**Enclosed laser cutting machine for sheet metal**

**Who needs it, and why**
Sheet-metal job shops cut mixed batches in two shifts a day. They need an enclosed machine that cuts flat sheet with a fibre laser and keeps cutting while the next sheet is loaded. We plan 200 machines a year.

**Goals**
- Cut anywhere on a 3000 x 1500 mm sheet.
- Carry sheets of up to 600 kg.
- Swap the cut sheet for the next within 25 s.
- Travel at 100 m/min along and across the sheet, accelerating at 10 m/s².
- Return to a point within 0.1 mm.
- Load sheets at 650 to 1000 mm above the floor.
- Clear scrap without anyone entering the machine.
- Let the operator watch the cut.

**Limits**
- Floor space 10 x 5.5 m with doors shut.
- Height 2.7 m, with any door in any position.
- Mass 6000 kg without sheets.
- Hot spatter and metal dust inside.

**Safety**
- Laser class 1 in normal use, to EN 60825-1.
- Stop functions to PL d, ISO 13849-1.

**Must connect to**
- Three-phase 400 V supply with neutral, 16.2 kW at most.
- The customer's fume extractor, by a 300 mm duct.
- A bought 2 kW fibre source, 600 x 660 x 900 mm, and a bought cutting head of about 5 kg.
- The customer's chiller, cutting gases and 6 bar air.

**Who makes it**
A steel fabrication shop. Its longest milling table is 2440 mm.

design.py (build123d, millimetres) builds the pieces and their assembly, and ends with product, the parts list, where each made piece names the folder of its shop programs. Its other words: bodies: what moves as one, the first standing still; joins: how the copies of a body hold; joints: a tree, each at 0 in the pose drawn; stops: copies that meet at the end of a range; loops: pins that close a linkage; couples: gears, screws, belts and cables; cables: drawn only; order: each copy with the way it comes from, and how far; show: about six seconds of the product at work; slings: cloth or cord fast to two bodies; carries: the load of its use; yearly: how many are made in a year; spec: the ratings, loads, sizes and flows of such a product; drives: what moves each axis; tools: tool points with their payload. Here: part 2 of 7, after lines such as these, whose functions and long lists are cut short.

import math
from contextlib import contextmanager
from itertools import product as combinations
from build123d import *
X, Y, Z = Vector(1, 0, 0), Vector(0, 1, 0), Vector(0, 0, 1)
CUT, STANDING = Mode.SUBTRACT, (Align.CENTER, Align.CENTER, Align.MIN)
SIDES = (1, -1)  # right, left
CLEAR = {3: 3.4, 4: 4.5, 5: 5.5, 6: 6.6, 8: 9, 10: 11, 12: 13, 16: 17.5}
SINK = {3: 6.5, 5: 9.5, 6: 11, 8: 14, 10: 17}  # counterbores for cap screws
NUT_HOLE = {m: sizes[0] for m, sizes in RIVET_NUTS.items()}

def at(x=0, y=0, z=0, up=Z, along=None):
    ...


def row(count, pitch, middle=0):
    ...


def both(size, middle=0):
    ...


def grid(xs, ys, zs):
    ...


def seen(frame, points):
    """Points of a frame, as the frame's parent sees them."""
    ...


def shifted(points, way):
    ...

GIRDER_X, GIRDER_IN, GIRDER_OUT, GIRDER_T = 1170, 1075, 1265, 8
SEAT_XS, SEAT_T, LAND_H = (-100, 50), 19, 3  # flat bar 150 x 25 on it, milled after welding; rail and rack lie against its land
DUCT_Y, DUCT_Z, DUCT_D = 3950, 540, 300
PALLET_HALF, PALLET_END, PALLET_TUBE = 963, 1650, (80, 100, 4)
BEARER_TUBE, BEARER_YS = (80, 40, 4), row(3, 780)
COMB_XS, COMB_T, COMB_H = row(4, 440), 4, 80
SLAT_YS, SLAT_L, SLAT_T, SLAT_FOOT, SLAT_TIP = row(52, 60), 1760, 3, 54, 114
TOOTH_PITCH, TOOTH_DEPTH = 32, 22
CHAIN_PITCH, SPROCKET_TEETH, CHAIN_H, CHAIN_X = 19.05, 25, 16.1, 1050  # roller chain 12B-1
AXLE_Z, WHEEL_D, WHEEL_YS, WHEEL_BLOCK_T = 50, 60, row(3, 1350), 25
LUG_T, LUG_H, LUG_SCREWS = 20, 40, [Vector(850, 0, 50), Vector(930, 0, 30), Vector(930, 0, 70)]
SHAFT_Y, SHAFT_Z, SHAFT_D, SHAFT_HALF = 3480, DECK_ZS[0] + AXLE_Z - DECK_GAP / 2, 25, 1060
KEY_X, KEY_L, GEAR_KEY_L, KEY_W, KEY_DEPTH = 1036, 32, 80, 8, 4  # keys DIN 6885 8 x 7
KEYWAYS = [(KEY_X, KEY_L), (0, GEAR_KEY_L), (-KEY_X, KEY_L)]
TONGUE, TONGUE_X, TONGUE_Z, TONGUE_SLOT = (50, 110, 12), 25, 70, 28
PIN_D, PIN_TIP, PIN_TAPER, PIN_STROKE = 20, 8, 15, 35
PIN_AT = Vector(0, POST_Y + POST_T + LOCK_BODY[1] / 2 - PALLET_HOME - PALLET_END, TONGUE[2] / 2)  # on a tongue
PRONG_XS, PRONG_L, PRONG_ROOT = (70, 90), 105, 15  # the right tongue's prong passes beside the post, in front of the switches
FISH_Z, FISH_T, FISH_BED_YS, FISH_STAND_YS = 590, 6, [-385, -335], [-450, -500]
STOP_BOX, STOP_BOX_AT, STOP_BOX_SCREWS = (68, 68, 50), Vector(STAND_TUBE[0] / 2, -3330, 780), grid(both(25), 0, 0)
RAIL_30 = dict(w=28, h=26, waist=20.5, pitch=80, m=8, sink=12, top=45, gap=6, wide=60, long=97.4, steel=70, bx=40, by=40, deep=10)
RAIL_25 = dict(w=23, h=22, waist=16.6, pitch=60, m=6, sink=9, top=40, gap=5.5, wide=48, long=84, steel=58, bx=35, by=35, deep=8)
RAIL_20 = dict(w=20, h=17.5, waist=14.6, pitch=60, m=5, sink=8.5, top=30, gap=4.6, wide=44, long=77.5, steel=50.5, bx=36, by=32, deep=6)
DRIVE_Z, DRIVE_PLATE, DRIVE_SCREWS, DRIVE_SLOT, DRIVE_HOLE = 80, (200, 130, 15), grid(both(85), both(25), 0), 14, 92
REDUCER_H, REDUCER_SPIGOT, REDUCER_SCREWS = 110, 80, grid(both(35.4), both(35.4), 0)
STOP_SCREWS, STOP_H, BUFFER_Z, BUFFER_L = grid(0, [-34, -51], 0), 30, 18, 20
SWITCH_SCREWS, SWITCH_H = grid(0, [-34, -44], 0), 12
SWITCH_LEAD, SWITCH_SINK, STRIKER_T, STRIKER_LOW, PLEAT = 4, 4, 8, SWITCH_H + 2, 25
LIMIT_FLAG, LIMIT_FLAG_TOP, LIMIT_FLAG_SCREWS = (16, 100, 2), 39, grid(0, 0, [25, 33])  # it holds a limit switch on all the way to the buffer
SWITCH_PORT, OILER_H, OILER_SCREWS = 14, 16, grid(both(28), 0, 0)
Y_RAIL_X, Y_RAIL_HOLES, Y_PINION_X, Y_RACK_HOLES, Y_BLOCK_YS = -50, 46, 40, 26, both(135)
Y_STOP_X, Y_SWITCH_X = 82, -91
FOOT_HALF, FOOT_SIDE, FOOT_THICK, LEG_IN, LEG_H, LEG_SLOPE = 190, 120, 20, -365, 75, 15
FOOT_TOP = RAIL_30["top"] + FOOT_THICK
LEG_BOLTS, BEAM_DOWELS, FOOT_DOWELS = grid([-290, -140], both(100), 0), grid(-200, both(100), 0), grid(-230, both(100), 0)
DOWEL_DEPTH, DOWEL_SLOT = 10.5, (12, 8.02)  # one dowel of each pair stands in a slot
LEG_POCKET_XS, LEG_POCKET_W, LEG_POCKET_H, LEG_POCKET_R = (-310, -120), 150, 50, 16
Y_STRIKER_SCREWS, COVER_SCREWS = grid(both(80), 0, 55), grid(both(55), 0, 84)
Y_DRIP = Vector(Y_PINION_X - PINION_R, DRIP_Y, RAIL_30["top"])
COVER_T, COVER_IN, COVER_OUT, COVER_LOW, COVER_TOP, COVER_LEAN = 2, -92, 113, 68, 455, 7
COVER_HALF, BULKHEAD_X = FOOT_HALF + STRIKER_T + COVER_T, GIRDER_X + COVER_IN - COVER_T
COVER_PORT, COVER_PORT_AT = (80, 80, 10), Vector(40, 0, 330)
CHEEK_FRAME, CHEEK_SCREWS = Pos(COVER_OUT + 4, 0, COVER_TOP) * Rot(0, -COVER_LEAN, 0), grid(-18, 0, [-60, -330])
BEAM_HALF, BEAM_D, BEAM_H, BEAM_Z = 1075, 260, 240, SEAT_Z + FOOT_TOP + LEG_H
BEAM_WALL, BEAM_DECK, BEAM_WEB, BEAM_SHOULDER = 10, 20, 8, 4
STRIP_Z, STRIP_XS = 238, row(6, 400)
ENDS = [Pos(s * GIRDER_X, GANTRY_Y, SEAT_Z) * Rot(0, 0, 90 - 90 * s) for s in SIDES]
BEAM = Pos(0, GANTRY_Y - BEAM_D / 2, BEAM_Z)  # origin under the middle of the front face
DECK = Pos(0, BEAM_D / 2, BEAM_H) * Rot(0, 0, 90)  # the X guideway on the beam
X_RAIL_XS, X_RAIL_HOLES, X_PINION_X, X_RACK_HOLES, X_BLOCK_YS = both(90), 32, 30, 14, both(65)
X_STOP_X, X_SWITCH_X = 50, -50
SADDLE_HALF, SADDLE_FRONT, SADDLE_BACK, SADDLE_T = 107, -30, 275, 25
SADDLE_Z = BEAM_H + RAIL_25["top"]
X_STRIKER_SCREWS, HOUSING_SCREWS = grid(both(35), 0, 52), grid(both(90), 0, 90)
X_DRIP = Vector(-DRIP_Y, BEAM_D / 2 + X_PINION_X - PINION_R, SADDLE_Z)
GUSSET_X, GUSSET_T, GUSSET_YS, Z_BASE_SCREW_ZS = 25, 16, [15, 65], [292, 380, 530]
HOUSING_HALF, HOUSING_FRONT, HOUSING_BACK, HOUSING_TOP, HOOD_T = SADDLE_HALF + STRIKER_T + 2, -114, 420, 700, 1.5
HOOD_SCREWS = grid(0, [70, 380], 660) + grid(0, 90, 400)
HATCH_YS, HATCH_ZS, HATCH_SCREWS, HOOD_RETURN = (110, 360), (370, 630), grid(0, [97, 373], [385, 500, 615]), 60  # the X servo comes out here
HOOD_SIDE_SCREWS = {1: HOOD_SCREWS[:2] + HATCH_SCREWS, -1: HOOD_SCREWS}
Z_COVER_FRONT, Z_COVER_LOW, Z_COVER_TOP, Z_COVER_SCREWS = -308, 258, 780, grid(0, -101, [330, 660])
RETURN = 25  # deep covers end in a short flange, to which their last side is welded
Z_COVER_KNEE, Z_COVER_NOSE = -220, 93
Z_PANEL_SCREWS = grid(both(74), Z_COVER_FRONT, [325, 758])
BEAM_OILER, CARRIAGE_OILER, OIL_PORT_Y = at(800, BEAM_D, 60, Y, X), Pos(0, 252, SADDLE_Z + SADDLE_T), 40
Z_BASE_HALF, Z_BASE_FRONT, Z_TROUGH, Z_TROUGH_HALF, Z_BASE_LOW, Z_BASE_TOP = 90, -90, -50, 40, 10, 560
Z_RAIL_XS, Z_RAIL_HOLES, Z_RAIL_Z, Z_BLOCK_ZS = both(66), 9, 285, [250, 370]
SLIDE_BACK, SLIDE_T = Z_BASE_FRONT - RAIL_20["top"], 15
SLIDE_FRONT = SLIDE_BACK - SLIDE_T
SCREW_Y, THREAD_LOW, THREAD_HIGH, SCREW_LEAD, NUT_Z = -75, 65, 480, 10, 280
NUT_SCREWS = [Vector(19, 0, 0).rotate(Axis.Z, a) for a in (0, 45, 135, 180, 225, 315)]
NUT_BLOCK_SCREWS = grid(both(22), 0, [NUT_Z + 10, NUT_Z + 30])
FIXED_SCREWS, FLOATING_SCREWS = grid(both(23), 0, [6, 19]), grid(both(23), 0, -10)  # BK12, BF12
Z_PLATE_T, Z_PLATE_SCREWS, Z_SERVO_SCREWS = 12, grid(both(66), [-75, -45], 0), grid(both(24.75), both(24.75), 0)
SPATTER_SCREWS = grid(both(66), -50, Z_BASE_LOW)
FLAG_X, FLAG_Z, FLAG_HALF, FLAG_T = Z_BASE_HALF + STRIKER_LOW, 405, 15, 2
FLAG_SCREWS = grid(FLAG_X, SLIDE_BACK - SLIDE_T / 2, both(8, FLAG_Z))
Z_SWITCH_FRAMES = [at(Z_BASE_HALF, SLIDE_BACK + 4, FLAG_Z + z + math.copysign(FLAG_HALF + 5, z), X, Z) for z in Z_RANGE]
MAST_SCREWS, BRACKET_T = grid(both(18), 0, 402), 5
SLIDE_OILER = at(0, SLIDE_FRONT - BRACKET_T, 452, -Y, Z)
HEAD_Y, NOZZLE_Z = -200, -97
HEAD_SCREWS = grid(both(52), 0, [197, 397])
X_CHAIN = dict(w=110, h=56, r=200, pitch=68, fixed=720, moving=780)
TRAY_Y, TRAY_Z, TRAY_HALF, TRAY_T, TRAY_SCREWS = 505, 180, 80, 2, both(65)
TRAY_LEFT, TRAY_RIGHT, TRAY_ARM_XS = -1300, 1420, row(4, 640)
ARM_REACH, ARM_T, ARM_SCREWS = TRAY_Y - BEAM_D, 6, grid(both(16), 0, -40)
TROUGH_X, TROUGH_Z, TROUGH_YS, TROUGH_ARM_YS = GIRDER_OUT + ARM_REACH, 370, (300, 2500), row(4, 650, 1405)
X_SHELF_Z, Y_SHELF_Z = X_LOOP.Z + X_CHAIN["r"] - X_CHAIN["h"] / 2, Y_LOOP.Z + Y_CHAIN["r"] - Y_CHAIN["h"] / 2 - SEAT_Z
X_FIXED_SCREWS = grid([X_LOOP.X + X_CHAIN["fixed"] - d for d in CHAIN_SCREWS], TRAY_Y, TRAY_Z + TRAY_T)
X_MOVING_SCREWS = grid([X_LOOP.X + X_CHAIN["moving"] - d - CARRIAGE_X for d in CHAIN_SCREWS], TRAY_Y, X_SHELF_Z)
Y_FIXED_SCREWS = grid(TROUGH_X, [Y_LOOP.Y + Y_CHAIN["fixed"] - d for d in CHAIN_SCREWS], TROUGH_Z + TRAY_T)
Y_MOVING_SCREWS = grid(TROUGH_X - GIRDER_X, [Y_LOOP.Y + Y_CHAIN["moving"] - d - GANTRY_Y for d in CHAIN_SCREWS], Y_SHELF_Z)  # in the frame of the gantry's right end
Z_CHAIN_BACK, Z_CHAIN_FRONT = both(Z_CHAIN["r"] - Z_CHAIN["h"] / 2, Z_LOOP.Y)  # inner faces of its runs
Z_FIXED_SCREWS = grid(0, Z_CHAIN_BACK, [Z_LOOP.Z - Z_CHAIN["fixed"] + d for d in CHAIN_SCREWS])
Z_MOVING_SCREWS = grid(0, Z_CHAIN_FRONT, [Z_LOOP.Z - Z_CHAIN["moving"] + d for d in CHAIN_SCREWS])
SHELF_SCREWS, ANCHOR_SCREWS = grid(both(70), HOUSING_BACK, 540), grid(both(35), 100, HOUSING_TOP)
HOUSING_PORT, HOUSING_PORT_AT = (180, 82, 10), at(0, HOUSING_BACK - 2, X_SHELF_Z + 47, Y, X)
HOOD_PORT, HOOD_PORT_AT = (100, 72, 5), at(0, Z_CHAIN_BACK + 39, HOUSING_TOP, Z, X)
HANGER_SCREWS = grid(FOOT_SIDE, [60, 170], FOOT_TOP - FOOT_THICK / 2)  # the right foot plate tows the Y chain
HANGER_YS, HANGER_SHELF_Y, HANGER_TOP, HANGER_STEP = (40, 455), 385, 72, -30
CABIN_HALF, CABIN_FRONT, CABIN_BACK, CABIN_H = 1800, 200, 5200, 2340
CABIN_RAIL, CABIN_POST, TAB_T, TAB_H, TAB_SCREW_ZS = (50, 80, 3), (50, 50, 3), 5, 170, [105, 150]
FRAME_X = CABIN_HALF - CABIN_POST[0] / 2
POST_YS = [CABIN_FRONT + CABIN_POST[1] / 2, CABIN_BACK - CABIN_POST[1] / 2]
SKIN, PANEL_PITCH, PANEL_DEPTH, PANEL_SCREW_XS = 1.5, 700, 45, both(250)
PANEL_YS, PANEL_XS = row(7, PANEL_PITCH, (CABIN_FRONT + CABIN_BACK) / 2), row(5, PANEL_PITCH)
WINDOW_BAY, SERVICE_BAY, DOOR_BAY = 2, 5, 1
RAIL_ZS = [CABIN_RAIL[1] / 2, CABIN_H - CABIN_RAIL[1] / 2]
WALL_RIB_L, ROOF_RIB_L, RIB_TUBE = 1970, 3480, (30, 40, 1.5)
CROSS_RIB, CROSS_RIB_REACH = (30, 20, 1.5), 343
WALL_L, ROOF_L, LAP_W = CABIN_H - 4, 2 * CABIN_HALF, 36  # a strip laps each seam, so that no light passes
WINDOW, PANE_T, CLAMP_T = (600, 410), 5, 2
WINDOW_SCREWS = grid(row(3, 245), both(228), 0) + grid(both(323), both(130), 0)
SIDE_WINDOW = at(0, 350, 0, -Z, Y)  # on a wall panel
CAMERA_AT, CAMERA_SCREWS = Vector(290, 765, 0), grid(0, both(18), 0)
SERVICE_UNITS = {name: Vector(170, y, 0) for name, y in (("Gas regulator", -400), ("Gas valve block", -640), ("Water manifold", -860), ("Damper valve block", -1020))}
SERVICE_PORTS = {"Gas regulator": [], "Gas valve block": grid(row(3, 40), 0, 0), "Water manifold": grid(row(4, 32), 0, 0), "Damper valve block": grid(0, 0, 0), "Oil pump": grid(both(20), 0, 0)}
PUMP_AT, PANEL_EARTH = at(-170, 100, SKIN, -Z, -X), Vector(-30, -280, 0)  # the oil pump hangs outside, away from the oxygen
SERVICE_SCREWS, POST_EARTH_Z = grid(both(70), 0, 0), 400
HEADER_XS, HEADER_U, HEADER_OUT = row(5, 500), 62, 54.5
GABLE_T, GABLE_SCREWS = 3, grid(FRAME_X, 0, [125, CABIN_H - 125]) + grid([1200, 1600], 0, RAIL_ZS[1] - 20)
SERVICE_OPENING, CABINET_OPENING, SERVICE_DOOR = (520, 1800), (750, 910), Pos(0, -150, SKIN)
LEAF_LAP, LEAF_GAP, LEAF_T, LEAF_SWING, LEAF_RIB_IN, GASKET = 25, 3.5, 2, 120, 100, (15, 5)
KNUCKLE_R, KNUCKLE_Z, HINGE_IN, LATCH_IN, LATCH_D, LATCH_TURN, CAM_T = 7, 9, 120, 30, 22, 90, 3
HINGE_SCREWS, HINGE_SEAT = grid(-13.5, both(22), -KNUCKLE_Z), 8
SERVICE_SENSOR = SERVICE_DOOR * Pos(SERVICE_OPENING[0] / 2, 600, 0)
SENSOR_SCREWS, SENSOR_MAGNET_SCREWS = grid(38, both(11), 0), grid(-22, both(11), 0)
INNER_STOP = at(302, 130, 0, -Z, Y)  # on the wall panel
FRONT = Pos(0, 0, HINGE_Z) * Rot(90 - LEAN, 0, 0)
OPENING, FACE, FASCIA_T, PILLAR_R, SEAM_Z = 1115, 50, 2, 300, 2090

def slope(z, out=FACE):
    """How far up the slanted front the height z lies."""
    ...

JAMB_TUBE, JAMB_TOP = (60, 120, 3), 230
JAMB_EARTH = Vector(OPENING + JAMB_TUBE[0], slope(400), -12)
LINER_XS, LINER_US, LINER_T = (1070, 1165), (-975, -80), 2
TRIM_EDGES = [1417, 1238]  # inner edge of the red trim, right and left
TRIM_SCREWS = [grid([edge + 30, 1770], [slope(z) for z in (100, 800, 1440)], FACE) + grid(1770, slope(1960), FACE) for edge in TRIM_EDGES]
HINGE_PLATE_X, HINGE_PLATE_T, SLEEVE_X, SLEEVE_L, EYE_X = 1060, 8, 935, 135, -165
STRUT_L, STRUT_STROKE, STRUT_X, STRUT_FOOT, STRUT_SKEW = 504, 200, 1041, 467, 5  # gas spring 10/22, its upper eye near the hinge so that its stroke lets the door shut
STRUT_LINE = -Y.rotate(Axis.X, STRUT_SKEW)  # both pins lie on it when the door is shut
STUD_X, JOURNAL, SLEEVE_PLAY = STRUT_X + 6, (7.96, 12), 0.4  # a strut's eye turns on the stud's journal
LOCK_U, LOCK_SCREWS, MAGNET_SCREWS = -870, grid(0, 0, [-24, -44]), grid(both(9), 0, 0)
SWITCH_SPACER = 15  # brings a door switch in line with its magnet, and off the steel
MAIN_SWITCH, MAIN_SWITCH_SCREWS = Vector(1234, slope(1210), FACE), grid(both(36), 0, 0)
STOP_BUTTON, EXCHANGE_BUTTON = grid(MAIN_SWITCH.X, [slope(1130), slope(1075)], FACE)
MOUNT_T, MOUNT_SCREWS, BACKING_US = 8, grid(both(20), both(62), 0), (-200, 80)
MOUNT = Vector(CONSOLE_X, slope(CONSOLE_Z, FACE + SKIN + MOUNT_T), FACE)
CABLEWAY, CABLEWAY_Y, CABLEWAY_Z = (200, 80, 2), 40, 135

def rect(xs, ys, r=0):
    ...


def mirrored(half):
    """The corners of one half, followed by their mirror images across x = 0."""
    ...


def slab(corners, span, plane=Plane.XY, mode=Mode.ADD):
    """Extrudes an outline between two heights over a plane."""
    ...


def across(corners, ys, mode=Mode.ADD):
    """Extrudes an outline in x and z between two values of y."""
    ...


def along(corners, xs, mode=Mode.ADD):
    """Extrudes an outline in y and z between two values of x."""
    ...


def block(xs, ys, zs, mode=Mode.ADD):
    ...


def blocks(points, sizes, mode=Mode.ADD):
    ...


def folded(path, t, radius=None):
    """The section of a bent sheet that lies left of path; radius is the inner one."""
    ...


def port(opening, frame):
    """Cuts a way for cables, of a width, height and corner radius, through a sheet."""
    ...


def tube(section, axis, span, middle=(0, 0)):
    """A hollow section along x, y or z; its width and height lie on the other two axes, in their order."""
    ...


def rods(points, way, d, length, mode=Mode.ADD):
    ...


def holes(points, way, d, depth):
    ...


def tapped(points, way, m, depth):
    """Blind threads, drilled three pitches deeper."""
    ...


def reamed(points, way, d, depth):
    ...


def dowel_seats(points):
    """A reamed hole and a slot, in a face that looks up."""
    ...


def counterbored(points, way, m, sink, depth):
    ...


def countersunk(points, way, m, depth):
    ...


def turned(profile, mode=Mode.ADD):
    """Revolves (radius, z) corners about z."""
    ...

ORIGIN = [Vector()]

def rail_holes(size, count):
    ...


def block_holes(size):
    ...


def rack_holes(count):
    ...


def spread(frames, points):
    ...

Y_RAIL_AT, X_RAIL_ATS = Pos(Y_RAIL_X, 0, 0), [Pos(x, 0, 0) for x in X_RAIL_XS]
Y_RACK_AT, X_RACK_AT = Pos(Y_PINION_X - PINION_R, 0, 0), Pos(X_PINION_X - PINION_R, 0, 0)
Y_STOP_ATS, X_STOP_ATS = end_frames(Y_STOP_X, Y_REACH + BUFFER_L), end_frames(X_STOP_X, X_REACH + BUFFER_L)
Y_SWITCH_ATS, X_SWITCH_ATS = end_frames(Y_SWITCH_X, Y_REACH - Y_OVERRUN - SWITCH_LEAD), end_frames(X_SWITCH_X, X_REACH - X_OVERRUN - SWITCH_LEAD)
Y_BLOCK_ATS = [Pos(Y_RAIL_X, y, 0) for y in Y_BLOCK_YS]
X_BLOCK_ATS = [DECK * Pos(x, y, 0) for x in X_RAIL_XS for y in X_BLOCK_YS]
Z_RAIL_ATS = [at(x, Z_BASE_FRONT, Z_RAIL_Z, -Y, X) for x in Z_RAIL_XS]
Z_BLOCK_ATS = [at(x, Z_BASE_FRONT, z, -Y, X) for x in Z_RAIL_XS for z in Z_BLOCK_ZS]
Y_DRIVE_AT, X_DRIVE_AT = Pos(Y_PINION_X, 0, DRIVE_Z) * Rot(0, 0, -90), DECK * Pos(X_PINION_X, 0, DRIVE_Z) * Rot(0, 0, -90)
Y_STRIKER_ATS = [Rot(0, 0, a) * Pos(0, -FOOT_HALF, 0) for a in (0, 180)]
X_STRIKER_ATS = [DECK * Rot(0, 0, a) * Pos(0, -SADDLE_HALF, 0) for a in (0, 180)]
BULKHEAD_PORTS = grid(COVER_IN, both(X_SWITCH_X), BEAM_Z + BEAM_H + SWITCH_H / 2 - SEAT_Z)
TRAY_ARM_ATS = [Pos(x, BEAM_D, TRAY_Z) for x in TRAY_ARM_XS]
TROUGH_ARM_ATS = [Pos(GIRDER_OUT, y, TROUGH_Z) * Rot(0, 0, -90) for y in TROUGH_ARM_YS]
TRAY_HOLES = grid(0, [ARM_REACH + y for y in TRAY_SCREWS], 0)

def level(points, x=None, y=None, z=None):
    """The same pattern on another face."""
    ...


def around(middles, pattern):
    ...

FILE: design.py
def make_fish_plate():
    ys = FISH_BED_YS + FISH_STAND_YS
    with BuildPart() as plate:
        along(rect((min(ys) - 25, max(ys) + 25), both(24), 5), both(FISH_T / 2))
        holes(grid(-FISH_T / 2, ys, 0), X, CLEAR[8], FISH_T)
    return plate.part


def make_idler_spacer():
    length, bore, r = GIRDER_IN - CHAIN_X - 9, CLEAR[16] / 2, 22.5
    with BuildPart() as spacer:
        turned([(bore, 0), (r - 0.5, 0), (r, 0.5), (r, length - 0.5), (r - 0.5, length), (bore, length)])
    return spacer.part


# ---------------------------------------------------------------- pallets
def make_pallet_side():
    with BuildPart() as side:
        tube(PALLET_TUBE, "y", both(PALLET_END - PALLET_TUBE[0]))
    return side.part


def make_pallet_front():
    with BuildPart() as end:
        tube(PALLET_TUBE, "x", both(PALLET_HALF))
    return end.part


def make_pallet_back():
    w, h, wall = PALLET_TUBE
    with BuildPart() as end:
        add(make_pallet_front())
        holes([Vector(s * p.X, w / 2, p.Z - h / 2) for s in SIDES for p in LUG_SCREWS], -Y, CLEAR[8], wall)
    return end.part


def make_pallet_bearer():
    with BuildPart() as bearer:
        tube(BEARER_TUBE, "x", both(PALLET_HALF - PALLET_TUBE[0]))
    return bearer.part


def make_slat_comb():
    with BuildPart() as comb:
        along(rect(both(PALLET_END - PALLET_TUBE[0]), (0, COMB_H)), both(COMB_T / 2))
        blocks(grid(0, SLAT_YS, COMB_H), (COMB_T, SLAT_T + 0.4, 2 * (COMB_H - SLAT_FOOT)), CUT)
        blocks(grid(0, BEARER_YS, 0), (COMB_T, BEARER_TUBE[0] + 1, 2 * BEARER_TUBE[1]), CUT)
    return comb.part


def make_slat():
    """The teeth stand a quarter pitch off centre, so that every other slat, turned round, staggers them."""
    half, tip = SLAT_L / 2, SLAT_TIP - SLAT_FOOT
    root = tip - TOOTH_DEPTH
    teeth = [c for x in row(SLAT_L // TOOTH_PITCH - 1, TOOTH_PITCH, TOOTH_PITCH / 4) for c in ((x - TOOTH_PITCH / 2, root), (x - 0.75, tip), (x + 0.75, tip))]
    with BuildPart() as slat:
        across([(half, 0), (-half, 0), (-half, root), *teeth, (half - TOOTH_PITCH / 4, root), (half, root)], both(SLAT_T / 2))
    return slat.part


def make_wheel_block():
    with BuildPart() as plate:
        slab(rect(both(45), both(35), 5), (-WHEEL_BLOCK_T, 0))
        holes(ORIGIN, -Z, 20, WHEEL_BLOCK_T)
    return plate.part


def make_chain_lug():
    """A fork round the chain, with a pin between its side plates."""
    tip, jaw = CHAIN_X + 16, CHAIN_H / 2 + 0.15
    top = [(820, 40, 5), (PALLET_HALF, 40), (PALLET_HALF + 25, LUG_H / 2), (tip, LUG_H / 2), (tip, jaw), (CHAIN_X - 13, jaw)]
    with BuildPart() as lug:
        across(top + [(c[0], -c[1], *c[2:]) for c in top[::-1]], both(LUG_T / 2))
        holes(shifted(LUG_SCREWS, Vector(0, -LUG_T / 2, -AXLE_Z)), Y, CLEAR[8], LUG_T)
        holes(grid(CHAIN_X, 0, LUG_H / 2), -Z, 6, LUG_H)  # reamed
    return lug.part


def make_index_tongue():
    (w, length, t), (inner, outer) = TONGUE, PRONG_XS
    with BuildPart() as plate:
        slab([(-w / 2, 0), (outer, 0), (outer, PRONG_L, 3), (inner, PRONG_L, 3), (inner, PRONG_ROOT, 6), (w / 2, PRONG_ROOT, 6), (w / 2, length, 3), (-w / 2, length, 3)], both(t / 2))
        holes([PIN_AT], -Z, PIN_D, TONGUE[2])  # reamed after welding
    return plate.part


def make_slotted_tongue():
    """Its pin only keeps the pallet square."""
    w, length, t = TONGUE
    with BuildPart() as plate:
        slab([(-w / 2, 0), (w / 2, 0), (w / 2, length, 3), (-w / 2, length, 3)], both(t / 2))
        with BuildSketch(Plane(PIN_AT)):
            SlotOverall(TONGUE_SLOT, PIN_D + 0.02)
        extrude(amount=-TONGUE[2], mode=CUT)
    return plate.part


def make_pallet_shaft():
    with BuildPart() as shaft:
        rods(grid(-SHAFT_HALF, 0, 0), X, SHAFT_D, 2 * SHAFT_HALF)
        for x, length in KEYWAYS:
            with BuildSketch(Plane.XY.offset(SHAFT_D / 2 - KEY_DEPTH)):
                with Locations((x, 0)):
                    SlotOverall(length, KEY_W)
            extrude(amount=KEY_DEPTH, mode=CUT)
    return shaft.part


# ---------------------------------------------------------------- gantry
def make_foot_plate():
    low, inner, half = RAIL_30["top"], LEG_IN + LEG_H * math.tan(math.radians(LEG_SLOPE)), BEAM_D / 2
    edge = [(inner, half), (-FOOT_SIDE, half, 12), (-FOOT_SIDE, FOOT_HALF, 4), (FOOT_SIDE, FOOT_HALF, 4)]
    with BuildPart() as foot:
        slab(edge + [(c[0], -c[1], *c[2:]) for c in edge[::-1]], (low, FOOT_TOP))
        holes(grid(Y_PINION_X, 0, low), Z, DRIVE_HOLE, FOOT_THICK)
        holes(level(seen(Y_DRIVE_AT, DRIVE_SCREWS), z=low), Z, 8, FOOT_THICK)
        counterbored(level(spread(Y_BLOCK_ATS, block_holes(RAIL_30)), z=FOOT_TOP), -Z, 8, 8.5, FOOT_THICK)
        counterbored(level(LEG_BOLTS, z=low), Z, 10, 10.5, FOOT_THICK)
        dowel_seats(level(FOOT_DOWELS, z=FOOT_TOP))
        tapped([Y_DRIP], Z, 5, 8)
        tapped(HANGER_SCREWS, -X, 8, 18)
        for frame, way in zip(Y_STRIKER_ATS, (Y, -Y)):
            tapped(seen(frame, Y_STRIKER_SCREWS), way, 6, 14)
    return foot.part


def make_beam_leg():
    top, end = FOOT_TOP + LEG_H, BEAM_HALF - GIRDER_X
    with BuildPart() as leg:
        across([(LEG_IN, top), (LEG_IN + LEG_H * math.tan(math.radians(LEG_SLOPE)), FOOT_TOP), (end, FOOT_TOP), (end, top)], both(BEAM_D / 2))
        slab(rect(LEG_POCKET_XS, both(LEG_POCKET_W / 2), LEG_POCKET_R), (top - LEG_POCKET_H, top), mode=CUT)
        holes(level(LEG_BOLTS, z=top), -Z, CLEAR[10], LEG_H)
        dowel_seats(level(BEAM_DOWELS, z=top))
        reamed(level(FOOT_DOWELS, z=FOOT_TOP), Z, 8, DOWEL_DEPTH)
    return leg.part


def beam_section(stock=0):
    """Outline and cells of the extrusion, with stock on the deck and the underside."""
    shoulder, top = BEAM_D / 2 + min(X_RAIL_XS) - RAIL_25["w"] / 2, BEAM_H + BEAM_SHOULDER
    outer = [(0, -stock), (BEAM_D, -stock), (BEAM_D, BEAM_H + stock), (shoulder + stock, BEAM_H + stock), (shoulder + stock, top), (0, top)]
    ys = [(BEAM_WALL, (BEAM_D - BEAM_WEB) / 2), ((BEAM_D + BEAM_WEB) / 2, BEAM_D - BEAM_WALL)]
    zs = [(BEAM_DECK, (BEAM_H - BEAM_WEB) / 2), ((BEAM_H + BEAM_WEB) / 2, BEAM_H - BEAM_DECK)]
    return outer, [rect(y, z, 5) for y in ys for z in zs]


def make_beam():
    outer, cells = beam_section()
    feet = [BEAM.inverse() * end for end in ENDS]
    with BuildPart() as beam:
        along(outer, both(BEAM_HALF))
        for cell in cells:
            along(cell, both(BEAM_HALF), CUT)
        deck = spread(X_RAIL_ATS, rail_holes(RAIL_25, X_RAIL_HOLES)) + seen(X_RACK_AT, rack_holes(X_RACK_HOLES)) + spread(X_STOP_ATS, STOP_SCREWS)
        holes(seen(DECK, deck), -Z, 6, BEAM_DECK)
        tapped(seen(DECK, spread(X_SWITCH_ATS, SWITCH_SCREWS)), -Z, 3, 6)
        holes(level(spread(feet, LEG_BOLTS), z=0), Z, 10, BEAM_DECK)
        with Locations(*level(spread(feet, BEAM_DOWELS), z=0)):  # reamed, with the drill's point
            Cylinder(4, DOWEL_DEPTH, align=STANDING, mode=CUT)
            with Locations(Z * DOWEL_DEPTH):
                Cone(4, 0, 2.4, align=STANDING, mode=CUT)
        holes(spread(TRAY_ARM_ATS, ARM_SCREWS), -Y, 8, BEAM_WALL)
        holes(seen(BEAM_OILER, OILER_SCREWS), -Y, 5, BEAM_WALL)
        tapped(grid(STRIP_XS, 0, STRIP_Z - 5), Y, 5, 9)
    return beam.part


def make_beam_strip():
    with BuildPart() as strip:
        block(both(BEAM_HALF - 1), (-10, 0), both(12.5))
        holes(grid(STRIP_XS, 0, -5), -Y, CLEAR[5] + 1, 10)
    return strip.part


def striker(corners, fixing, cover, switch_x):
    """Meets the buffer, trips the limit switch and carries the end of a bellows."""
    with BuildPart() as plate:
        across(mirrored(corners), (-STRIKER_T, 0))
        countersunk(level(fixing, y=-STRIKER_T), Y, 6, STRIKER_T)
        holes(cover, -Y, 5, STRIKER_T)
        holes(around(grid(both(switch_x), 0, 0), LIMIT_FLAG_SCREWS), -Y, 4, STRIKER_T)
    return plate.part


def make_y_striker():
    return striker([(70, 30), (70, STRIKER_LOW), (103, STRIKER_LOW), (103, -10), (112, -10), (112, FOOT_TOP), (88, FOOT_TOP), (88, 100, 5)], Y_STRIKER_SCREWS, COVER_SCREWS, Y_SWITCH_X)


def make_x_striker():
    return striker([(30, 27), (30, STRIKER_LOW), (74, STRIKER_LOW), (74, 25), (104, 25), (104, 15), (135, 15), (135, 105, 5)], X_STRIKER_SCREWS, HOUSING_SCREWS, X_SWITCH_X)


def make_limit_flag():
    w, length, t = LIMIT_FLAG
    with BuildPart() as flag:
        along(folded([(0, LIMIT_FLAG_TOP), (0, STRIKER_LOW), (length, STRIKER_LOW)], t), both(w / 2))
        holes(LIMIT_FLAG_SCREWS, Y, CLEAR[4], t)
    return flag.part


def stop_block(low):
    with BuildPart() as stop:
        block(both(12.5), (-60, 0), (low, STOP_H))
        holes(level(STOP_SCREWS, z=low), Z, CLEAR[6], STOP_H - low)
        tapped(grid(0, 0, BUFFER_Z), -Y, 6, 20)
    return stop.part


def make_stop_block():
    return stop_block(0)


def make_y_stop_block():
    return stop_block(-SEAT_T)


def make_reducer_plate():
    w, d, t = DRIVE_PLATE
    with BuildPart() as plate:
        slab(rect(both(w / 2), both(d / 2), 6), (-t, 0))
        holes(ORIGIN, -Z, REDUCER_SPIGOT + 0.05, t)
        counterbored(level(REDUCER_SCREWS, z=-t), Z, 8, 8.5, t)
        with BuildSketch():  # slots set the mesh
            with Locations(*DRIVE_SCREWS):
                SlotOverall(DRIVE_SLOT, CLEAR[8], rotation=90)
        extrude(amount=-t, mode=CUT)
    return plate.part


def parted(shell, xs, ys, zs):
    """A deep cover without the side that lies in a box, and that side."""
    halves = []
    for mode in (CUT, Mode.INTERSECT):
        with BuildPart() as half:
            add(shell)
            block(xs, ys, zs, mode)
        halves.append(half.part)
    return halves


def gantry_cover():
    drop = (COVER_TOP - COVER_LOW) * math.tan(math.radians(COVER_LEAN))
    with BuildPart() as cover:
        along(folded([(COVER_HALF, COVER_LOW), (COVER_HALF, COVER_TOP), (-COVER_HALF, COVER_TOP), (-COVER_HALF, COVER_LOW)], COVER_T), (COVER_IN, COVER_OUT + drop))
        across([(COVER_OUT, COVER_TOP), (COVER_OUT, COVER_TOP - 6), (COVER_OUT + drop, COVER_LOW), (200, COVER_LOW), (200, COVER_TOP)], both(COVER_HALF), CUT)
        port(COVER_PORT, at(*(COVER_PORT_AT + Y * COVER_HALF), Y, X))  # way for the motor cables
        holes(level(COVER_SCREWS, y=-COVER_HALF), Y, CLEAR[5], 2 * COVER_HALF)
        holes(level(seen(CHEEK_FRAME, CHEEK_SCREWS), y=-COVER_HALF), Y, NUT_HOLE[4], 2 * COVER_HALF)
    return parted(cover.part, both(COVER_HALF), (0, 2 * COVER_HALF), (0, COVER_TOP - RETURN))


def make_right_gantry_cover():
    return gantry_cover()[0]


def make_gantry_cover_back():
    return gantry_cover()[1]


def handed(part, plane=Plane.YZ):
    with BuildPart() as other:
        add(part)
        mirror(about=plane, mode=Mode.REPLACE)
    return other.part


def make_left_gantry_cover():
    return handed(make_right_gantry_cover(), Plane.XZ)


def make_cover_bulkhead():
    with BuildPart() as plate:
        along([(-COVER_HALF, COVER_LOW), (COVER_HALF, COVER_LOW), (COVER_HALF, COVER_TOP, 4), (-COVER_HALF, COVER_TOP, 4)], (COVER_IN - COVER_T, COVER_IN))
        holes(BULKHEAD_PORTS, -X, SWITCH_PORT, COVER_T)  # way for the limit switch's cable
    return plate.part


def make_cover_cheek():
    half = COVER_HALF
    with BuildPart() as cheek:
        slab(folded([(-32, half), (0, half), (0, -half), (-32, -half)], SKIN), (-440, 0))
        holes(level(CHEEK_SCREWS, y=-half - SKIN), Y, CLEAR[4], 2 * (half + SKIN))
    return cheek.part


def make_tray_arm():
    with BuildPart() as arm:
        along(folded([(ARM_REACH + TRAY_HALF, 0), (0, 0), (0, -80)], ARM_T, 9), both(30))
        holes(ARM_SCREWS, Y, CLEAR[8], ARM_T)
        holes(TRAY_HOLES, -Z, 5, ARM_T)
    return arm.part


def tray_section(middle, z):
    return folded([(middle - TRAY_HALF, z + 40), (middle - TRAY_HALF, z), (middle + TRAY_HALF, z), (middle + TRAY_HALF, z + 40)], TRAY_T, 3 * TRAY_T)


def make_x_chain_tray():
    with BuildPart() as tray:
        along(tray_section(TRAY_Y, TRAY_Z), (TRAY_LEFT, TRAY_RIGHT))
        holes(spread(TRAY_ARM_ATS, TRAY_HOLES) + level(X_FIXED_SCREWS, z=TRAY_Z), Z, CLEAR[5], TRAY_T)
    return tray.part


def make_y_chain_trough():
    with BuildPart() as trough:
        across(tray_section(TROUGH_X, TROUGH_Z), TROUGH_YS)
        holes(spread(TROUGH_ARM_ATS, TRAY_HOLES) + level(Y_FIXED_SCREWS, z=TROUGH_Z), Z, CLEAR[5], TRAY_T)
    return trough.part


def make_y_chain_hanger():
    """Its web runs on under the bellows, and its shelf lies under the chain's end link only."""
    t, (front, back), middle = BRACKET_T, HANGER_YS, TROUGH_X - GIRDER_X
    low, tip, neck = Y_SHELF_Z - t, middle + 60, FOOT_HALF - 2
    with BuildPart() as hanger:
        across(folded([(FOOT_SIDE, HANGER_TOP), (FOOT_SIDE, low), (tip, low)], t), HANGER_YS)
        along([(neck, HANGER_TOP), (neck, HANGER_STEP, 12), (back, HANGER_STEP), (back, HANGER_TOP)], (FOOT_SIDE, FOOT_SIDE + t), CUT)
        slab([(FOOT_SIDE + 40, front), (middle - 70, HANGER_SHELF_Y, 12), (tip, HANGER_SHELF_Y), (tip, front)], (low, Y_SHELF_Z), mode=CUT)
        holes(HANGER_SCREWS, X, CLEAR[8], t)
        holes(Y_MOVING_SCREWS, -Z, 5, t)
    return hanger.part


# ---------------------------------------------------------------- carriage and Z unit
def make_carriage_plate():
    top = SADDLE_Z + SADDLE_T
    with BuildPart() as plate:
        block(both(SADDLE_HALF), (SADDLE_FRONT, SADDLE_BACK), (SADDLE_Z, top))
        holes(level(seen(X_DRIVE_AT, ORIGIN), z=top), -Z, DRIVE_HOLE, SADDLE_T)
        holes(level(seen(X_DRIVE_AT, DRIVE_SCREWS), z=top), -Z, 8, SADDLE_T)
        counterbored(level(spread(X_BLOCK_ATS, block_holes(RAIL_25)), z=top), -Z, 6, 7, SADDLE_T)
        counterbored(grid(both(GUSSET_X), GUSSET_YS, SADDLE_Z), Z, 8, 9, SADDLE_T)
        tapped(grid(both(GUSSET_X), SADDLE_FRONT, Z_BASE_SCREW_ZS[0]), Y, 8, 17)
        tapped(seen(CARRIAGE_OILER, OILER_SCREWS), -Z, 5, 11)
        holes(grid(0, OIL_PORT_Y, top), -Z, 19, SADDLE_T)  # way for the oil to the front blocks and the rack
        tapped([X_DRIP], Z, 5, 8)
        for frame, way in zip(X_STRIKER_ATS, (-X, X)):
            tapped(seen(frame, X_STRIKER_SCREWS), way, 6, 14)
    return plate.part


def make_carriage_gusset():
    low = SADDLE_Z + SADDLE_T
    with BuildPart() as gusset:
        along([(SADDLE_FRONT, low), (85, low), (85, low + 40), (10, 550), (SADDLE_FRONT, 550)], both(GUSSET_T / 2))
        tapped(grid(0, GUSSET_YS, low), Z, 8, 17)
        tapped(grid(0, SADDLE_FRONT, Z_BASE_SCREW_ZS[1:]), Y, 8, 17)
    return gusset.part


def make_z_base():
    floor = SADDLE_FRONT - Z_TROUGH
    with BuildPart() as base:
        block(both(Z_BASE_HALF), (Z_BASE_FRONT, SADDLE_FRONT), (Z_BASE_LOW, Z_BASE_TOP))
        block(both(Z_TROUGH_HALF), (Z_BASE_FRONT, Z_TROUGH), (Z_BASE_LOW, Z_BASE_TOP), CUT)  # trough for the ball screw
        tapped(spread(Z_RAIL_ATS, rail_holes(RAIL_20, Z_RAIL_HOLES)), Y, 5, 13)
        counterbored(grid(both(GUSSET_X), Z_TROUGH, Z_BASE_SCREW_ZS), Y, 8, 9, floor)
        holes(shifted(FIXED_SCREWS, Vector(0, Z_TROUGH, THREAD_HIGH)) + shifted(FLOATING_SCREWS, Vector(0, Z_TROUGH, THREAD_LOW)), Y, 6, floor)
        tapped(level(Z_PLATE_SCREWS, z=Z_BASE_TOP), -Z, 6, 15)
        tapped(SPATTER_SCREWS, Z, 5, 12)
        tapped(spread(Z_SWITCH_FRAMES, SWITCH_SCREWS), -X, 3, 6)
    return base.part


def make_spatter_plate():
    """Shuts the housing under the Z rails and the ball screw."""
    with BuildPart() as plate:
        slab(rect(both(HOUSING_HALF - 4), (SLIDE_BACK + 2, SADDLE_FRONT), 3), (Z_BASE_LOW - 2, Z_BASE_LOW))
        holes(SPATTER_SCREWS, -Z, CLEAR[5], 2)
    return plate.part


def make_z_motor_plate():
    with BuildPart() as plate:
        slab(rect(both(80), (-112, SADDLE_FRONT), 5), (0, Z_PLATE_T))
        holes(grid(0, SCREW_Y, 0), Z, 50.05, Z_PLATE_T)
        holes(shifted(Z_SERVO_SCREWS, Y * SCREW_Y), Z, 5, Z_PLATE_T)
        holes(Z_PLATE_SCREWS, Z, CLEAR[6], Z_PLATE_T)
    return plate.part


def make_nut_housing():
    with BuildPart() as housing:
        block(both(32), (SLIDE_BACK, SCREW_Y + 22), (NUT_Z, NUT_Z + 40))
        holes(grid(0, SCREW_Y, NUT_Z), Z, 28.05, 40)
        tapped(shifted(NUT_SCREWS, Vector(0, SCREW_Y, NUT_Z)), Z, 5, 13)
        tapped(level(NUT_BLOCK_SCREWS, y=SLIDE_BACK), Y, 6, 14)
    return housing.part


def make_z_slide():
    half, (top, low) = Z_BASE_HALF, both(FLAG_HALF, FLAG_Z)
    with BuildPart() as slide:
        across([(-66, 20, 6), (66, 20, 6), (66, 165, 12), (half, 190, 6), (half, low, 9), (FLAG_X, low), (FLAG_X, top), (-half, top, 6), (-half, 190, 6), (-66, 165, 12)], (SLIDE_FRONT, SLIDE_BACK))
        counterbored(level(spread(Z_BLOCK_ATS, block_holes(RAIL_20)), y=SLIDE_FRONT), Y, 5, 6, SLIDE_T)
        counterbored(level(NUT_BLOCK_SCREWS, y=SLIDE_FRONT), Y, 6, 7, SLIDE_T)
        holes(shifted(HEAD_SCREWS, Vector(0, SLIDE_FRONT, NOZZLE_Z)), Y, 6, SLIDE_T)
        holes(level(MAST_SCREWS, y=SLIDE_FRONT), Y, 5, SLIDE_T)
        tapped(FLAG_SCREWS, -X, 4, 10)
    return slide.part


def make_z_flag():
    """Passes 2 over the faces of the limit switches."""
    with BuildPart() as flag:
        along(rect((SLIDE_FRONT, SLIDE_BACK + 22), both(FLAG_HALF, FLAG_Z), 2), (FLAG_X, FLAG_X + FLAG_T))
        holes(FLAG_SCREWS, X, CLEAR[4], FLAG_T)
    return flag.part


def make_z_chain_mast():
    t = BRACKET_T
    with BuildPart() as mast:
        along(folded([(SLIDE_FRONT, 385), (SLIDE_FRONT, 500), (Z_CHAIN_FRONT + t, 600), (Z_CHAIN_FRONT + t, 705)], t), both(30))
        holes(level(MAST_SCREWS, y=SLIDE_FRONT), -Y, CLEAR[5], t)
        holes(Z_MOVING_SCREWS + seen(SLIDE_OILER, OILER_SCREWS), Y, 5, t)
    return mast.part


def make_z_chain_anchor():
    t, low = BRACKET_T, HOUSING_TOP + HOOD_T
    with BuildPart() as anchor:
        along(folded([(85, low), (Z_CHAIN_BACK, low), (Z_CHAIN_BACK, 765)], t), both(50))
        holes(level(ANCHOR_SCREWS, z=low), Z, 5, t)
        holes(Z_FIXED_SCREWS, -Y, 5, t)
    return anchor.part

def make_x_chain_shelf():
    t = BRACKET_T
    with BuildPart() as shelf:
        along(folded([(TRAY_Y + 60, X_SHELF_Z), (HOUSING_BACK, X_SHELF_Z), (HOUSING_BACK, 520)], t), both(100))
        holes(SHELF_SCREWS, Y, 5, t)
        holes(X_MOVING_SCREWS, -Z, 5, t)
    return shelf.part


def carriage_housing():
    half, front, low, t = HOUSING_HALF, HOUSING_FRONT, 314, 2
    with BuildPart() as housing:
        slab(folded([(half, front), (half, HOUSING_BACK), (-half, HOUSING_BACK), (-half, front)], t), (20, HOUSING_TOP - 3))
        along([(-16, 0), (HOUSING_BACK, 0), (HOUSING_BACK, low), (-16, low, 6)], both(half), CUT)  # the beam passes here
        port(HOUSING_PORT, HOUSING_PORT_AT)
        holes(level(seen(X_STRIKER_ATS[0], HOUSING_SCREWS), x=-half), X, CLEAR[5], 2 * half)
        along(rect(HATCH_YS, HATCH_ZS, 15), (0, half), CUT)
        for s in SIDES:
            holes(level(HOOD_SIDE_SCREWS[s] + Z_COVER_SCREWS, x=s * half), -X * s, NUT_HOLE[4], t)
        holes(SHELF_SCREWS, -Y, CLEAR[5], t)
    return parted(housing.part, (0, 2 * half), (2 * front, HOUSING_BACK - RETURN), (0, HOUSING_TOP))


def make_carriage_housing():
    return carriage_housing()[0]


def make_housing_side():
    return carriage_housing()[1]


def make_carriage_hood():
    half, top = HOUSING_HALF, HOUSING_TOP
    wide = half + HOOD_T
    with BuildPart() as hood:
        across(folded([(-half, 360), (-half, top), (half, top), (half, 360)], HOOD_T), (40, 680))
        along([(150, 350), (215, 540, 20), (440, 565), (690, 655), (690, 350)], both(wide), CUT)
        along(rect(both(X_CHAIN["w"] / 2 + 3, TRAY_Y), (540, X_SHELF_Z + X_CHAIN["h"] + 3), 3), (-wide, -half), CUT)  # the X chain enters here
        port(HOOD_PORT, HOOD_PORT_AT)  # way into the Z chain
        holes(level(HOOD_SCREWS, x=-wide), X, CLEAR[4], 2 * wide)
        holes(ANCHOR_SCREWS, Z, CLEAR[5], HOOD_T)
        block((0, 2 * half), (0, 2 * HOUSING_BACK), (0, top - HOOD_RETURN), CUT)
    return hood.part


def make_housing_hatch():
    with BuildPart() as hatch:
        along(rect((HATCH_YS[0] - 25, HATCH_YS[1] + 25), (HATCH_ZS[0] - 25, HOUSING_TOP - HOOD_RETURN - 1), 5), (0, HOOD_T))
        holes(HATCH_SCREWS, X, CLEAR[4], HOOD_T)
    return hatch.part


def z_cover():
    half, t = HOUSING_HALF, 2
    with BuildPart() as cover:
        slab(folded(mirrored([(half, -35), (half, Z_COVER_KNEE), (Z_COVER_NOSE, Z_COVER_FRONT)]), t), (Z_COVER_LOW, Z_COVER_TOP))
        along([(-92, 0), (0, 0), (0, HOUSING_TOP + 4), (-92, HOUSING_TOP + 4, 6)], both(half + t), CUT)
        holes(level(Z_COVER_SCREWS, x=-half - t), X, CLEAR[4], 2 * (half + t))
        holes(Z_PANEL_SCREWS, -Y, NUT_HOLE[4], t)
        cheek = Plane((Z_COVER_NOSE, Z_COVER_FRONT, 0), z_dir=(half - Z_COVER_NOSE, Z_COVER_KNEE - Z_COVER_FRONT, 0), x_dir=Z).offset(RETURN)
    with BuildPart() as side:
        add(cover.part)
        block((0, 2 * half), (Z_COVER_FRONT, 0), (0, 2 * Z_COVER_TOP), Mode.INTERSECT)
        split(bisect_by=cheek)
    with BuildPart() as rest:
        add(cover.part)
        add(side.part, mode=CUT)
    return rest.part, side.part


def make_z_cover():
    return z_cover()[0]


def make_z_cover_side():
    return z_cover()[1]


def make_z_cover_panel():
    with BuildPart() as panel:
        across(rect(both(90), (303, Z_COVER_TOP), 4), (-SKIN, 0))
        holes(level(Z_PANEL_SCREWS, y=0), -Y, CLEAR[4], SKIN)
    return panel.part


# ---------------------------------------------------------------- cabin
PANEL_SCREW_YS, BACK_SCREW_XS = ([middle + d for middle in middles for d in PANEL_SCREW_XS] for middles in (PANEL_YS, PANEL_XS))


def make_cabin_sill():
    w, h, wall = CABIN_RAIL
    with BuildPart() as rail:
        tube(CABIN_RAIL, "y", (CABIN_FRONT, CABIN_BACK))
        holes(grid(w / 2, PANEL_SCREW_YS, 0), -X, NUT_HOLE[5], wall)
    return rail.part


def make_right_cabin_eave():
    w, h, wall = CABIN_RAIL
    with BuildPart() as rail:
        add(make_cabin_sill())
        holes(grid(0, PANEL_SCREW_YS, h / 2), -Z, NUT_HOLE[5], wall)
    return rail.part


def make_left_cabin_eave():
    return handed(make_right_cabin_eave())


def inner_seats(points, depth, wall):
    """The heads of M6 screws pass the back wall of a tube, and bear on its front wall."""
    holes(level(points, y=-depth / 2), Y, CLEAR[6], wall)
    holes(level(points, y=depth / 2), -Y, SINK[6] + 2, wall)


def make_cabin_post():
    """The same at all four corners; on the left it stands upside down."""
    w, d, wall = CABIN_POST
    with BuildPart() as post:
        tube(CABIN_POST, "z", (CABIN_RAIL[1], CABIN_H - CABIN_RAIL[1]))
        holes(grid(-w / 2, 0, TAB_SCREW_ZS + [CABIN_H - z for z in TAB_SCREW_ZS] + [POST_EARTH_Z]), X, NUT_HOLE[6], wall)
        inner_seats(level([p for p in GABLE_SCREWS if p.X == FRAME_X], x=0), d, wall)
    return post.part


def make_back_rail():
    w, h, wall = CABIN_RAIL
    with BuildPart() as rail:
        tube(CABIN_RAIL, "x", both(CABIN_HALF - CABIN_POST[0] - TAB_T))
        holes(grid(BACK_SCREW_XS, w / 2, 0), -Y, NUT_HOLE[5], wall)
    return rail.part


def make_front_rail():
    w, h, wall = CABIN_RAIL
    with BuildPart() as rail:
        tube(CABIN_RAIL, "x", both(CABIN_HALF - CABIN_POST[0] - TAB_T))
        holes(grid(HEADER_XS, 0, h / 2), -Z, NUT_HOLE[5], wall)
        inner_seats([Vector(s * p.X, 0, p.Z - RAIL_ZS[1]) for s in SIDES for p in GABLE_SCREWS if p.X != FRAME_X], w, wall)
    return rail.part


def make_rail_tab():
    with BuildPart() as tab:
        along(rect(both(CABIN_RAIL[0] / 2), (0, TAB_H), 3), both(TAB_T / 2))
        holes(grid(-TAB_T / 2, 0, TAB_SCREW_ZS), X, CLEAR[6], TAB_T)
    return tab.part


def panel(length, rib_length, screw_span):
    """A tray with two flanges; its ends lap the frame."""
    half = PANEL_PITCH / 2 - 1
    with BuildPart() as tray:
        across(folded([(half, -PANEL_DEPTH), (half, SKIN), (-half, SKIN), (-half, -PANEL_DEPTH)], SKIN, 3 * SKIN), both(rib_length / 2))
        block(both(half - 7), both(length / 2), (0, SKIN))
        for s in SIDES:
            block(both(half), (s * (rib_length / 2 + 2), s * length / 2), (0, SKIN))
        holes(grid(PANEL_SCREW_XS, both(screw_span / 2), 0), Z, CLEAR[5] + 1, SKIN)
    return tray.part


def make_wall_panel():
    return panel(WALL_L, WALL_RIB_L, RAIL_ZS[1] - RAIL_ZS[0])


def make_roof_panel():
    return panel(ROOF_L, ROOF_RIB_L, 2 * FRAME_X)


def window_opening(frame):
    slab(rect(both(WINDOW[0] / 2), both(WINDOW[1] / 2), 10), (-SKIN, 0), Plane(frame), CUT)
    holes(seen(frame, WINDOW_SCREWS), Z, CLEAR[6], SKIN)


def make_window_panel():
    with BuildPart() as tray:
        add(make_wall_panel())
        window_opening(SIDE_WINDOW)
        holes(shifted(CAMERA_SCREWS, CAMERA_AT), Z, CLEAR[5], SKIN)
    return tray.part


def make_service_panel():
    with BuildPart() as tray:
        add(make_wall_panel())
        holes(grid(DUCT_Y - PANEL_YS[SERVICE_BAY], DUCT_Z - CABIN_H / 2, 0), Z, DUCT_D + 8, SKIN)
        holes(around(SERVICE_UNITS.values(), SERVICE_SCREWS), Z, CLEAR[5], SKIN)
        holes([place + p for unit, place in SERVICE_UNITS.items() for p in SERVICE_PORTS[unit]], Z, 22, SKIN)
        holes(seen(PUMP_AT, SERVICE_SCREWS), -Z, CLEAR[5], SKIN)
        holes(seen(PUMP_AT, SERVICE_PORTS["Oil pump"]), -Z, 22, SKIN)
        holes([PANEL_EARTH], Z, CLEAR[6], SKIN)
    return tray.part


def hinge_pins(opening):
    w, h = opening
    return grid(-w / 2 - LEAF_LAP - KNUCKLE_R - 1, both(h / 2 - HINGE_IN), KNUCKLE_Z)


def doorway(opening, frame):
    w, h = opening
    slab(rect(both(w / 2), both(h / 2), 10), (-SKIN, 0), Plane(frame), CUT)
    holes(seen(frame, around(hinge_pins(opening), HINGE_SCREWS)), -Plane(frame).z_dir, NUT_HOLE[5], SKIN)


def make_door_panel():
    with BuildPart() as tray:
        add(make_wall_panel())
        doorway(SERVICE_OPENING, SERVICE_DOOR)
        holes(seen(SERVICE_SENSOR, SENSOR_SCREWS), -Z, CLEAR[4], SKIN)
        holes(seen(INNER_STOP, STOP_BOX_SCREWS), Z, CLEAR[5], SKIN)
    return tray.part


def leaf(opening):
    w, h = opening
    slab(rect(both(w / 2 + LEAF_LAP), both(h / 2 + LEAF_LAP), 8), (LEAF_GAP, LEAF_GAP + LEAF_T))
    holes(grid(w / 2 - LATCH_IN, 0, LEAF_GAP), Z, LATCH_D + 0.3, LEAF_T)


def leaf_rib(opening):
    with BuildPart() as rib:
        tube(CROSS_RIB, "y", both(opening[1] / 2 - 15), (0, LEAF_GAP - CROSS_RIB[1] / 2))
    return rib.part


def make_service_door():
    with BuildPart() as plate:
        leaf(SERVICE_OPENING)
        holes(level(seen(SERVICE_DOOR.inverse() * SERVICE_SENSOR, SENSOR_MAGNET_SCREWS), z=LEAF_GAP), Z, CLEAR[4], LEAF_T)
    return plate.part


def make_service_door_rib():
    return leaf_rib(SERVICE_OPENING)


def lap(length):
    with BuildPart() as strip:
        block(both(LAP_W / 2), both(length / 2), (0, SKIN))
    return strip.part


def make_wall_lap():
    return lap(WALL_L)


def make_roof_lap():
    return lap(ROOF_L)


def make_wall_cross_rib():
    with BuildPart() as rib:
        tube(CROSS_RIB, "x", (RIB_TUBE[0] / 2, CROSS_RIB_REACH), (0, -CROSS_RIB[1] / 2))
    return rib.part


def make_window_rib():
    with BuildPart() as rib:
        tube(CROSS_RIB, "x", both(CROSS_RIB_REACH), (0, -CROSS_RIB[1] / 2))
    return rib.part


def make_wall_rib():
    with BuildPart() as rib:
        tube(RIB_TUBE, "y", both(WALL_RIB_L / 2), (0, -RIB_TUBE[1] / 2))
    return rib.part


def make_roof_rib():
    with BuildPart() as rib:
        tube(RIB_TUBE, "y", both(ROOF_RIB_L / 2), (0, -RIB_TUBE[1] / 2))
    return rib.part


def make_window_pane():
    with BuildPart() as pane:
        slab(rect(both(WINDOW[0] / 2 + 40), both(WINDOW[1] / 2 + 40), 10), (0, PANE_T))
        holes(WINDOW_SCREWS, Z, 9, PANE_T)  # room to grow with heat
    return pane.part


def make_window_clamp():
    with BuildPart() as clamp:
        slab(rect(both(WINDOW[0] / 2 + 43), both(WINDOW[1] / 2 + 43), 5), (0, CLAMP_T))
        slab(rect(both(WINDOW[0] / 2), both(WINDOW[1] / 2), 10), (0, CLAMP_T), mode=CUT)
        holes(WINDOW_SCREWS, Z, CLEAR[6], CLAMP_T)
    return clamp.part


def header_path(lift, back):
    """The header's inner face, or a face lift above it."""
    out, top = HEADER_OUT + lift, CABIN_H + lift
    return [tuple(p)[1:] for p in seen(FRONT, grid(0, [HEADER_U, slope(top, out)], out))] + [(back, top)]


def make_header():
    with BuildPart() as header:
        along(folded(header_path(0, POST_YS[0] + 23), SKIN), both(OPENING - 1))
        holes(grid(HEADER_XS, POST_YS[0], CABIN_H), Z, CLEAR[5] + 1, SKIN)
    return header.part


def make_header_lap():
    with BuildPart() as strip:
        along(folded(header_path(SKIN, CABIN_FRONT - GABLE_T - 1), SKIN, 2 * SKIN), both(LAP_W / 2))
    return strip.part


# ---------------------------------------------------------------- pillars
def fascia(us):
    """A part of the pillar's slanted face, between two heights up the slope."""
    slab([(OPENING, slope(3)), (CABIN_HALF, slope(3)), (CABIN_HALF, slope(CABIN_H), PILLAR_R + 5), (OPENING, slope(CABIN_H))], (FACE - FASCIA_T, FACE))
    block((0, 2 * CABIN_HALF), us, (0, 2 * FACE), Mode.INTERSECT)


def make_fascia_cap():
    with BuildPart() as cap:
        fascia((slope(SEAM_Z) + 2, CABIN_H))
    return cap.part


def make_fascia_lap():
    """Behind the seam between fascia and cap"""
    with BuildPart() as strip:
        block((OPENING + JAMB_TUBE[0], CABIN_HALF - 8), both(LAP_W / 2), both(SKIN / 2))
    return strip.part


def make_right_fascia():
    with BuildPart() as plate:
        fascia((-CABIN_H, slope(SEAM_Z)))
        holes(TRIM_SCREWS[0], -Z, NUT_HOLE[4], FASCIA_T)
        holes(shifted(MAIN_SWITCH_SCREWS, MAIN_SWITCH), -Z, CLEAR[4], FASCIA_T)
        holes([STOP_BUTTON, EXCHANGE_BUTTON], -Z, 22.3, FASCIA_T)
        holes([MAIN_SWITCH], -Z, 50, FASCIA_T)
        holes([MOUNT], -Z, 30, FASCIA_T)
        holes(shifted(MOUNT_SCREWS, MOUNT), -Z, CLEAR[8], FASCIA_T)
    return plate.part


def make_left_fascia():
    with BuildPart() as plate:
        fascia((-CABIN_H, slope(SEAM_Z)))
        holes(TRIM_SCREWS[1], -Z, NUT_HOLE[4], FASCIA_T)
    return handed(plate.part)


def trim(side):
    edge, outer = TRIM_EDGES[side], CABIN_HALF - 2
    corners = [(edge, 20), (outer, 20), (outer, 2030), (edge + 381, 2030), (edge + 218, 1871, 20), (edge + 218, 1660, 20), (edge, 1500, 50)]
    slab([(x, slope(z), *r) for x, z, *r in dict.fromkeys(corners)], (FACE, FACE + SKIN))
    holes(TRIM_SCREWS[side], Z, CLEAR[4] + 1, SKIN)


def make_right_trim():
    with BuildPart() as plate:
        trim(0)
        holes([MOUNT], Z, 30, SKIN)
        holes(shifted(MOUNT_SCREWS, MOUNT), Z, CLEAR[8], SKIN)
    return plate.part


def make_left_trim():
    with BuildPart() as plate:
        trim(1)
    return handed(plate.part)


def pillar_skin():
    across(folded([(OPENING, CABIN_H), (CABIN_HALF, CABIN_H), (CABIN_HALF, 2)], SKIN, PILLAR_R), (-500, CABIN_FRONT - GABLE_T))
    slab(rect((0, 2 * CABIN_HALF), both(CABIN_H)), (FACE + 6, 900), Plane(FRONT), CUT)
    slab(rect((0, OPENING + LAP_W / 2 + 1), both(CABIN_H)), (FACE + 2, 900), Plane(FRONT), CUT)  # room for the header's lap


def make_right_pillar_skin():
    with BuildPart() as skin:
        pillar_skin()
        along(rect(both(CABLEWAY[0] / 2 + 3, CABLEWAY_Y), both(CABLEWAY[1] / 2 + 3, CABLEWAY_Z), 5), (CABIN_HALF, CABIN_HALF + SKIN), CUT)
    return skin.part


def make_left_pillar_skin():
    with BuildPart() as skin:
        pillar_skin()
    return handed(skin.part)


def make_pillar_gable():
    x, z = CABIN_HALF + 4, CABIN_H + 4
    with BuildPart() as gable:
        across([(x - 64, 2), (x, 2), (x, z, 4), (OPENING, z), (OPENING, z - 94), (1500, z - 94, 30), (x - 64, 2010, 30)], both(GABLE_T / 2))
        holes(level(GABLE_SCREWS, y=-GABLE_T / 2), Y, NUT_HOLE[6], GABLE_T)
    return gable.part


def make_right_jamb():
    w, d, wall = JAMB_TUBE
    with BuildPart() as jamb:
        tube(JAMB_TUBE, "y", (slope(-50), JAMB_TOP), (OPENING + w / 2, FACE - FASCIA_T - d / 2))
        split(bisect_by=Plane(FRONT.inverse()))  # it stands flat on the floor
        holes(grid(OPENING, 0, 0), X, CLEAR[10], wall)
        holes(grid(OPENING + w, 0, 0), -X, 22, wall)  # way for the rod's screw
        holes(shifted(LOCK_SCREWS, Vector(OPENING, LOCK_U, 0)), X, NUT_HOLE[4], wall)
        holes([X * OPENING + STRUT_LINE * STRUT_FOOT], X, 20.25, w)  # the strut's stud is welded into both walls
        holes([JAMB_EARTH], -X, NUT_HOLE[6], wall)
    return jamb.part


def make_left_jamb():
    return handed(make_right_jamb())


def make_jamb_liner():
    with BuildPart() as liner:
        block(LINER_XS, LINER_US, both(LINER_T / 2))
    return liner.part


def make_switch_spacer():
    with BuildPart() as spacer:
        block((-SWITCH_SPACER, 0), both(18), (-54, -14))
        holes(LOCK_SCREWS, -X, CLEAR[4], SWITCH_SPACER)
    return spacer.part


def stud(d, length):
    r, tip = JOURNAL[0] / 2, length + JOURNAL[1]
    with BuildPart() as pin:
        turned([(0, 0), (d / 2 - 1, 0), (d / 2, 1), (d / 2, length - 0.5), (d / 2 - 0.5, length), (r, length), (r, tip - 0.5), (r - 0.5, tip), (0, tip)])
        tapped(grid(0, 0, tip), -Z, 4, 9.5)
    return pin.part


def make_jamb_stud():
    return stud(20, OPENING + JAMB_TUBE[0] - STUD_X)


def make_door_stud():
    return stud(16, HINGE_PLATE_X - STUD_X)
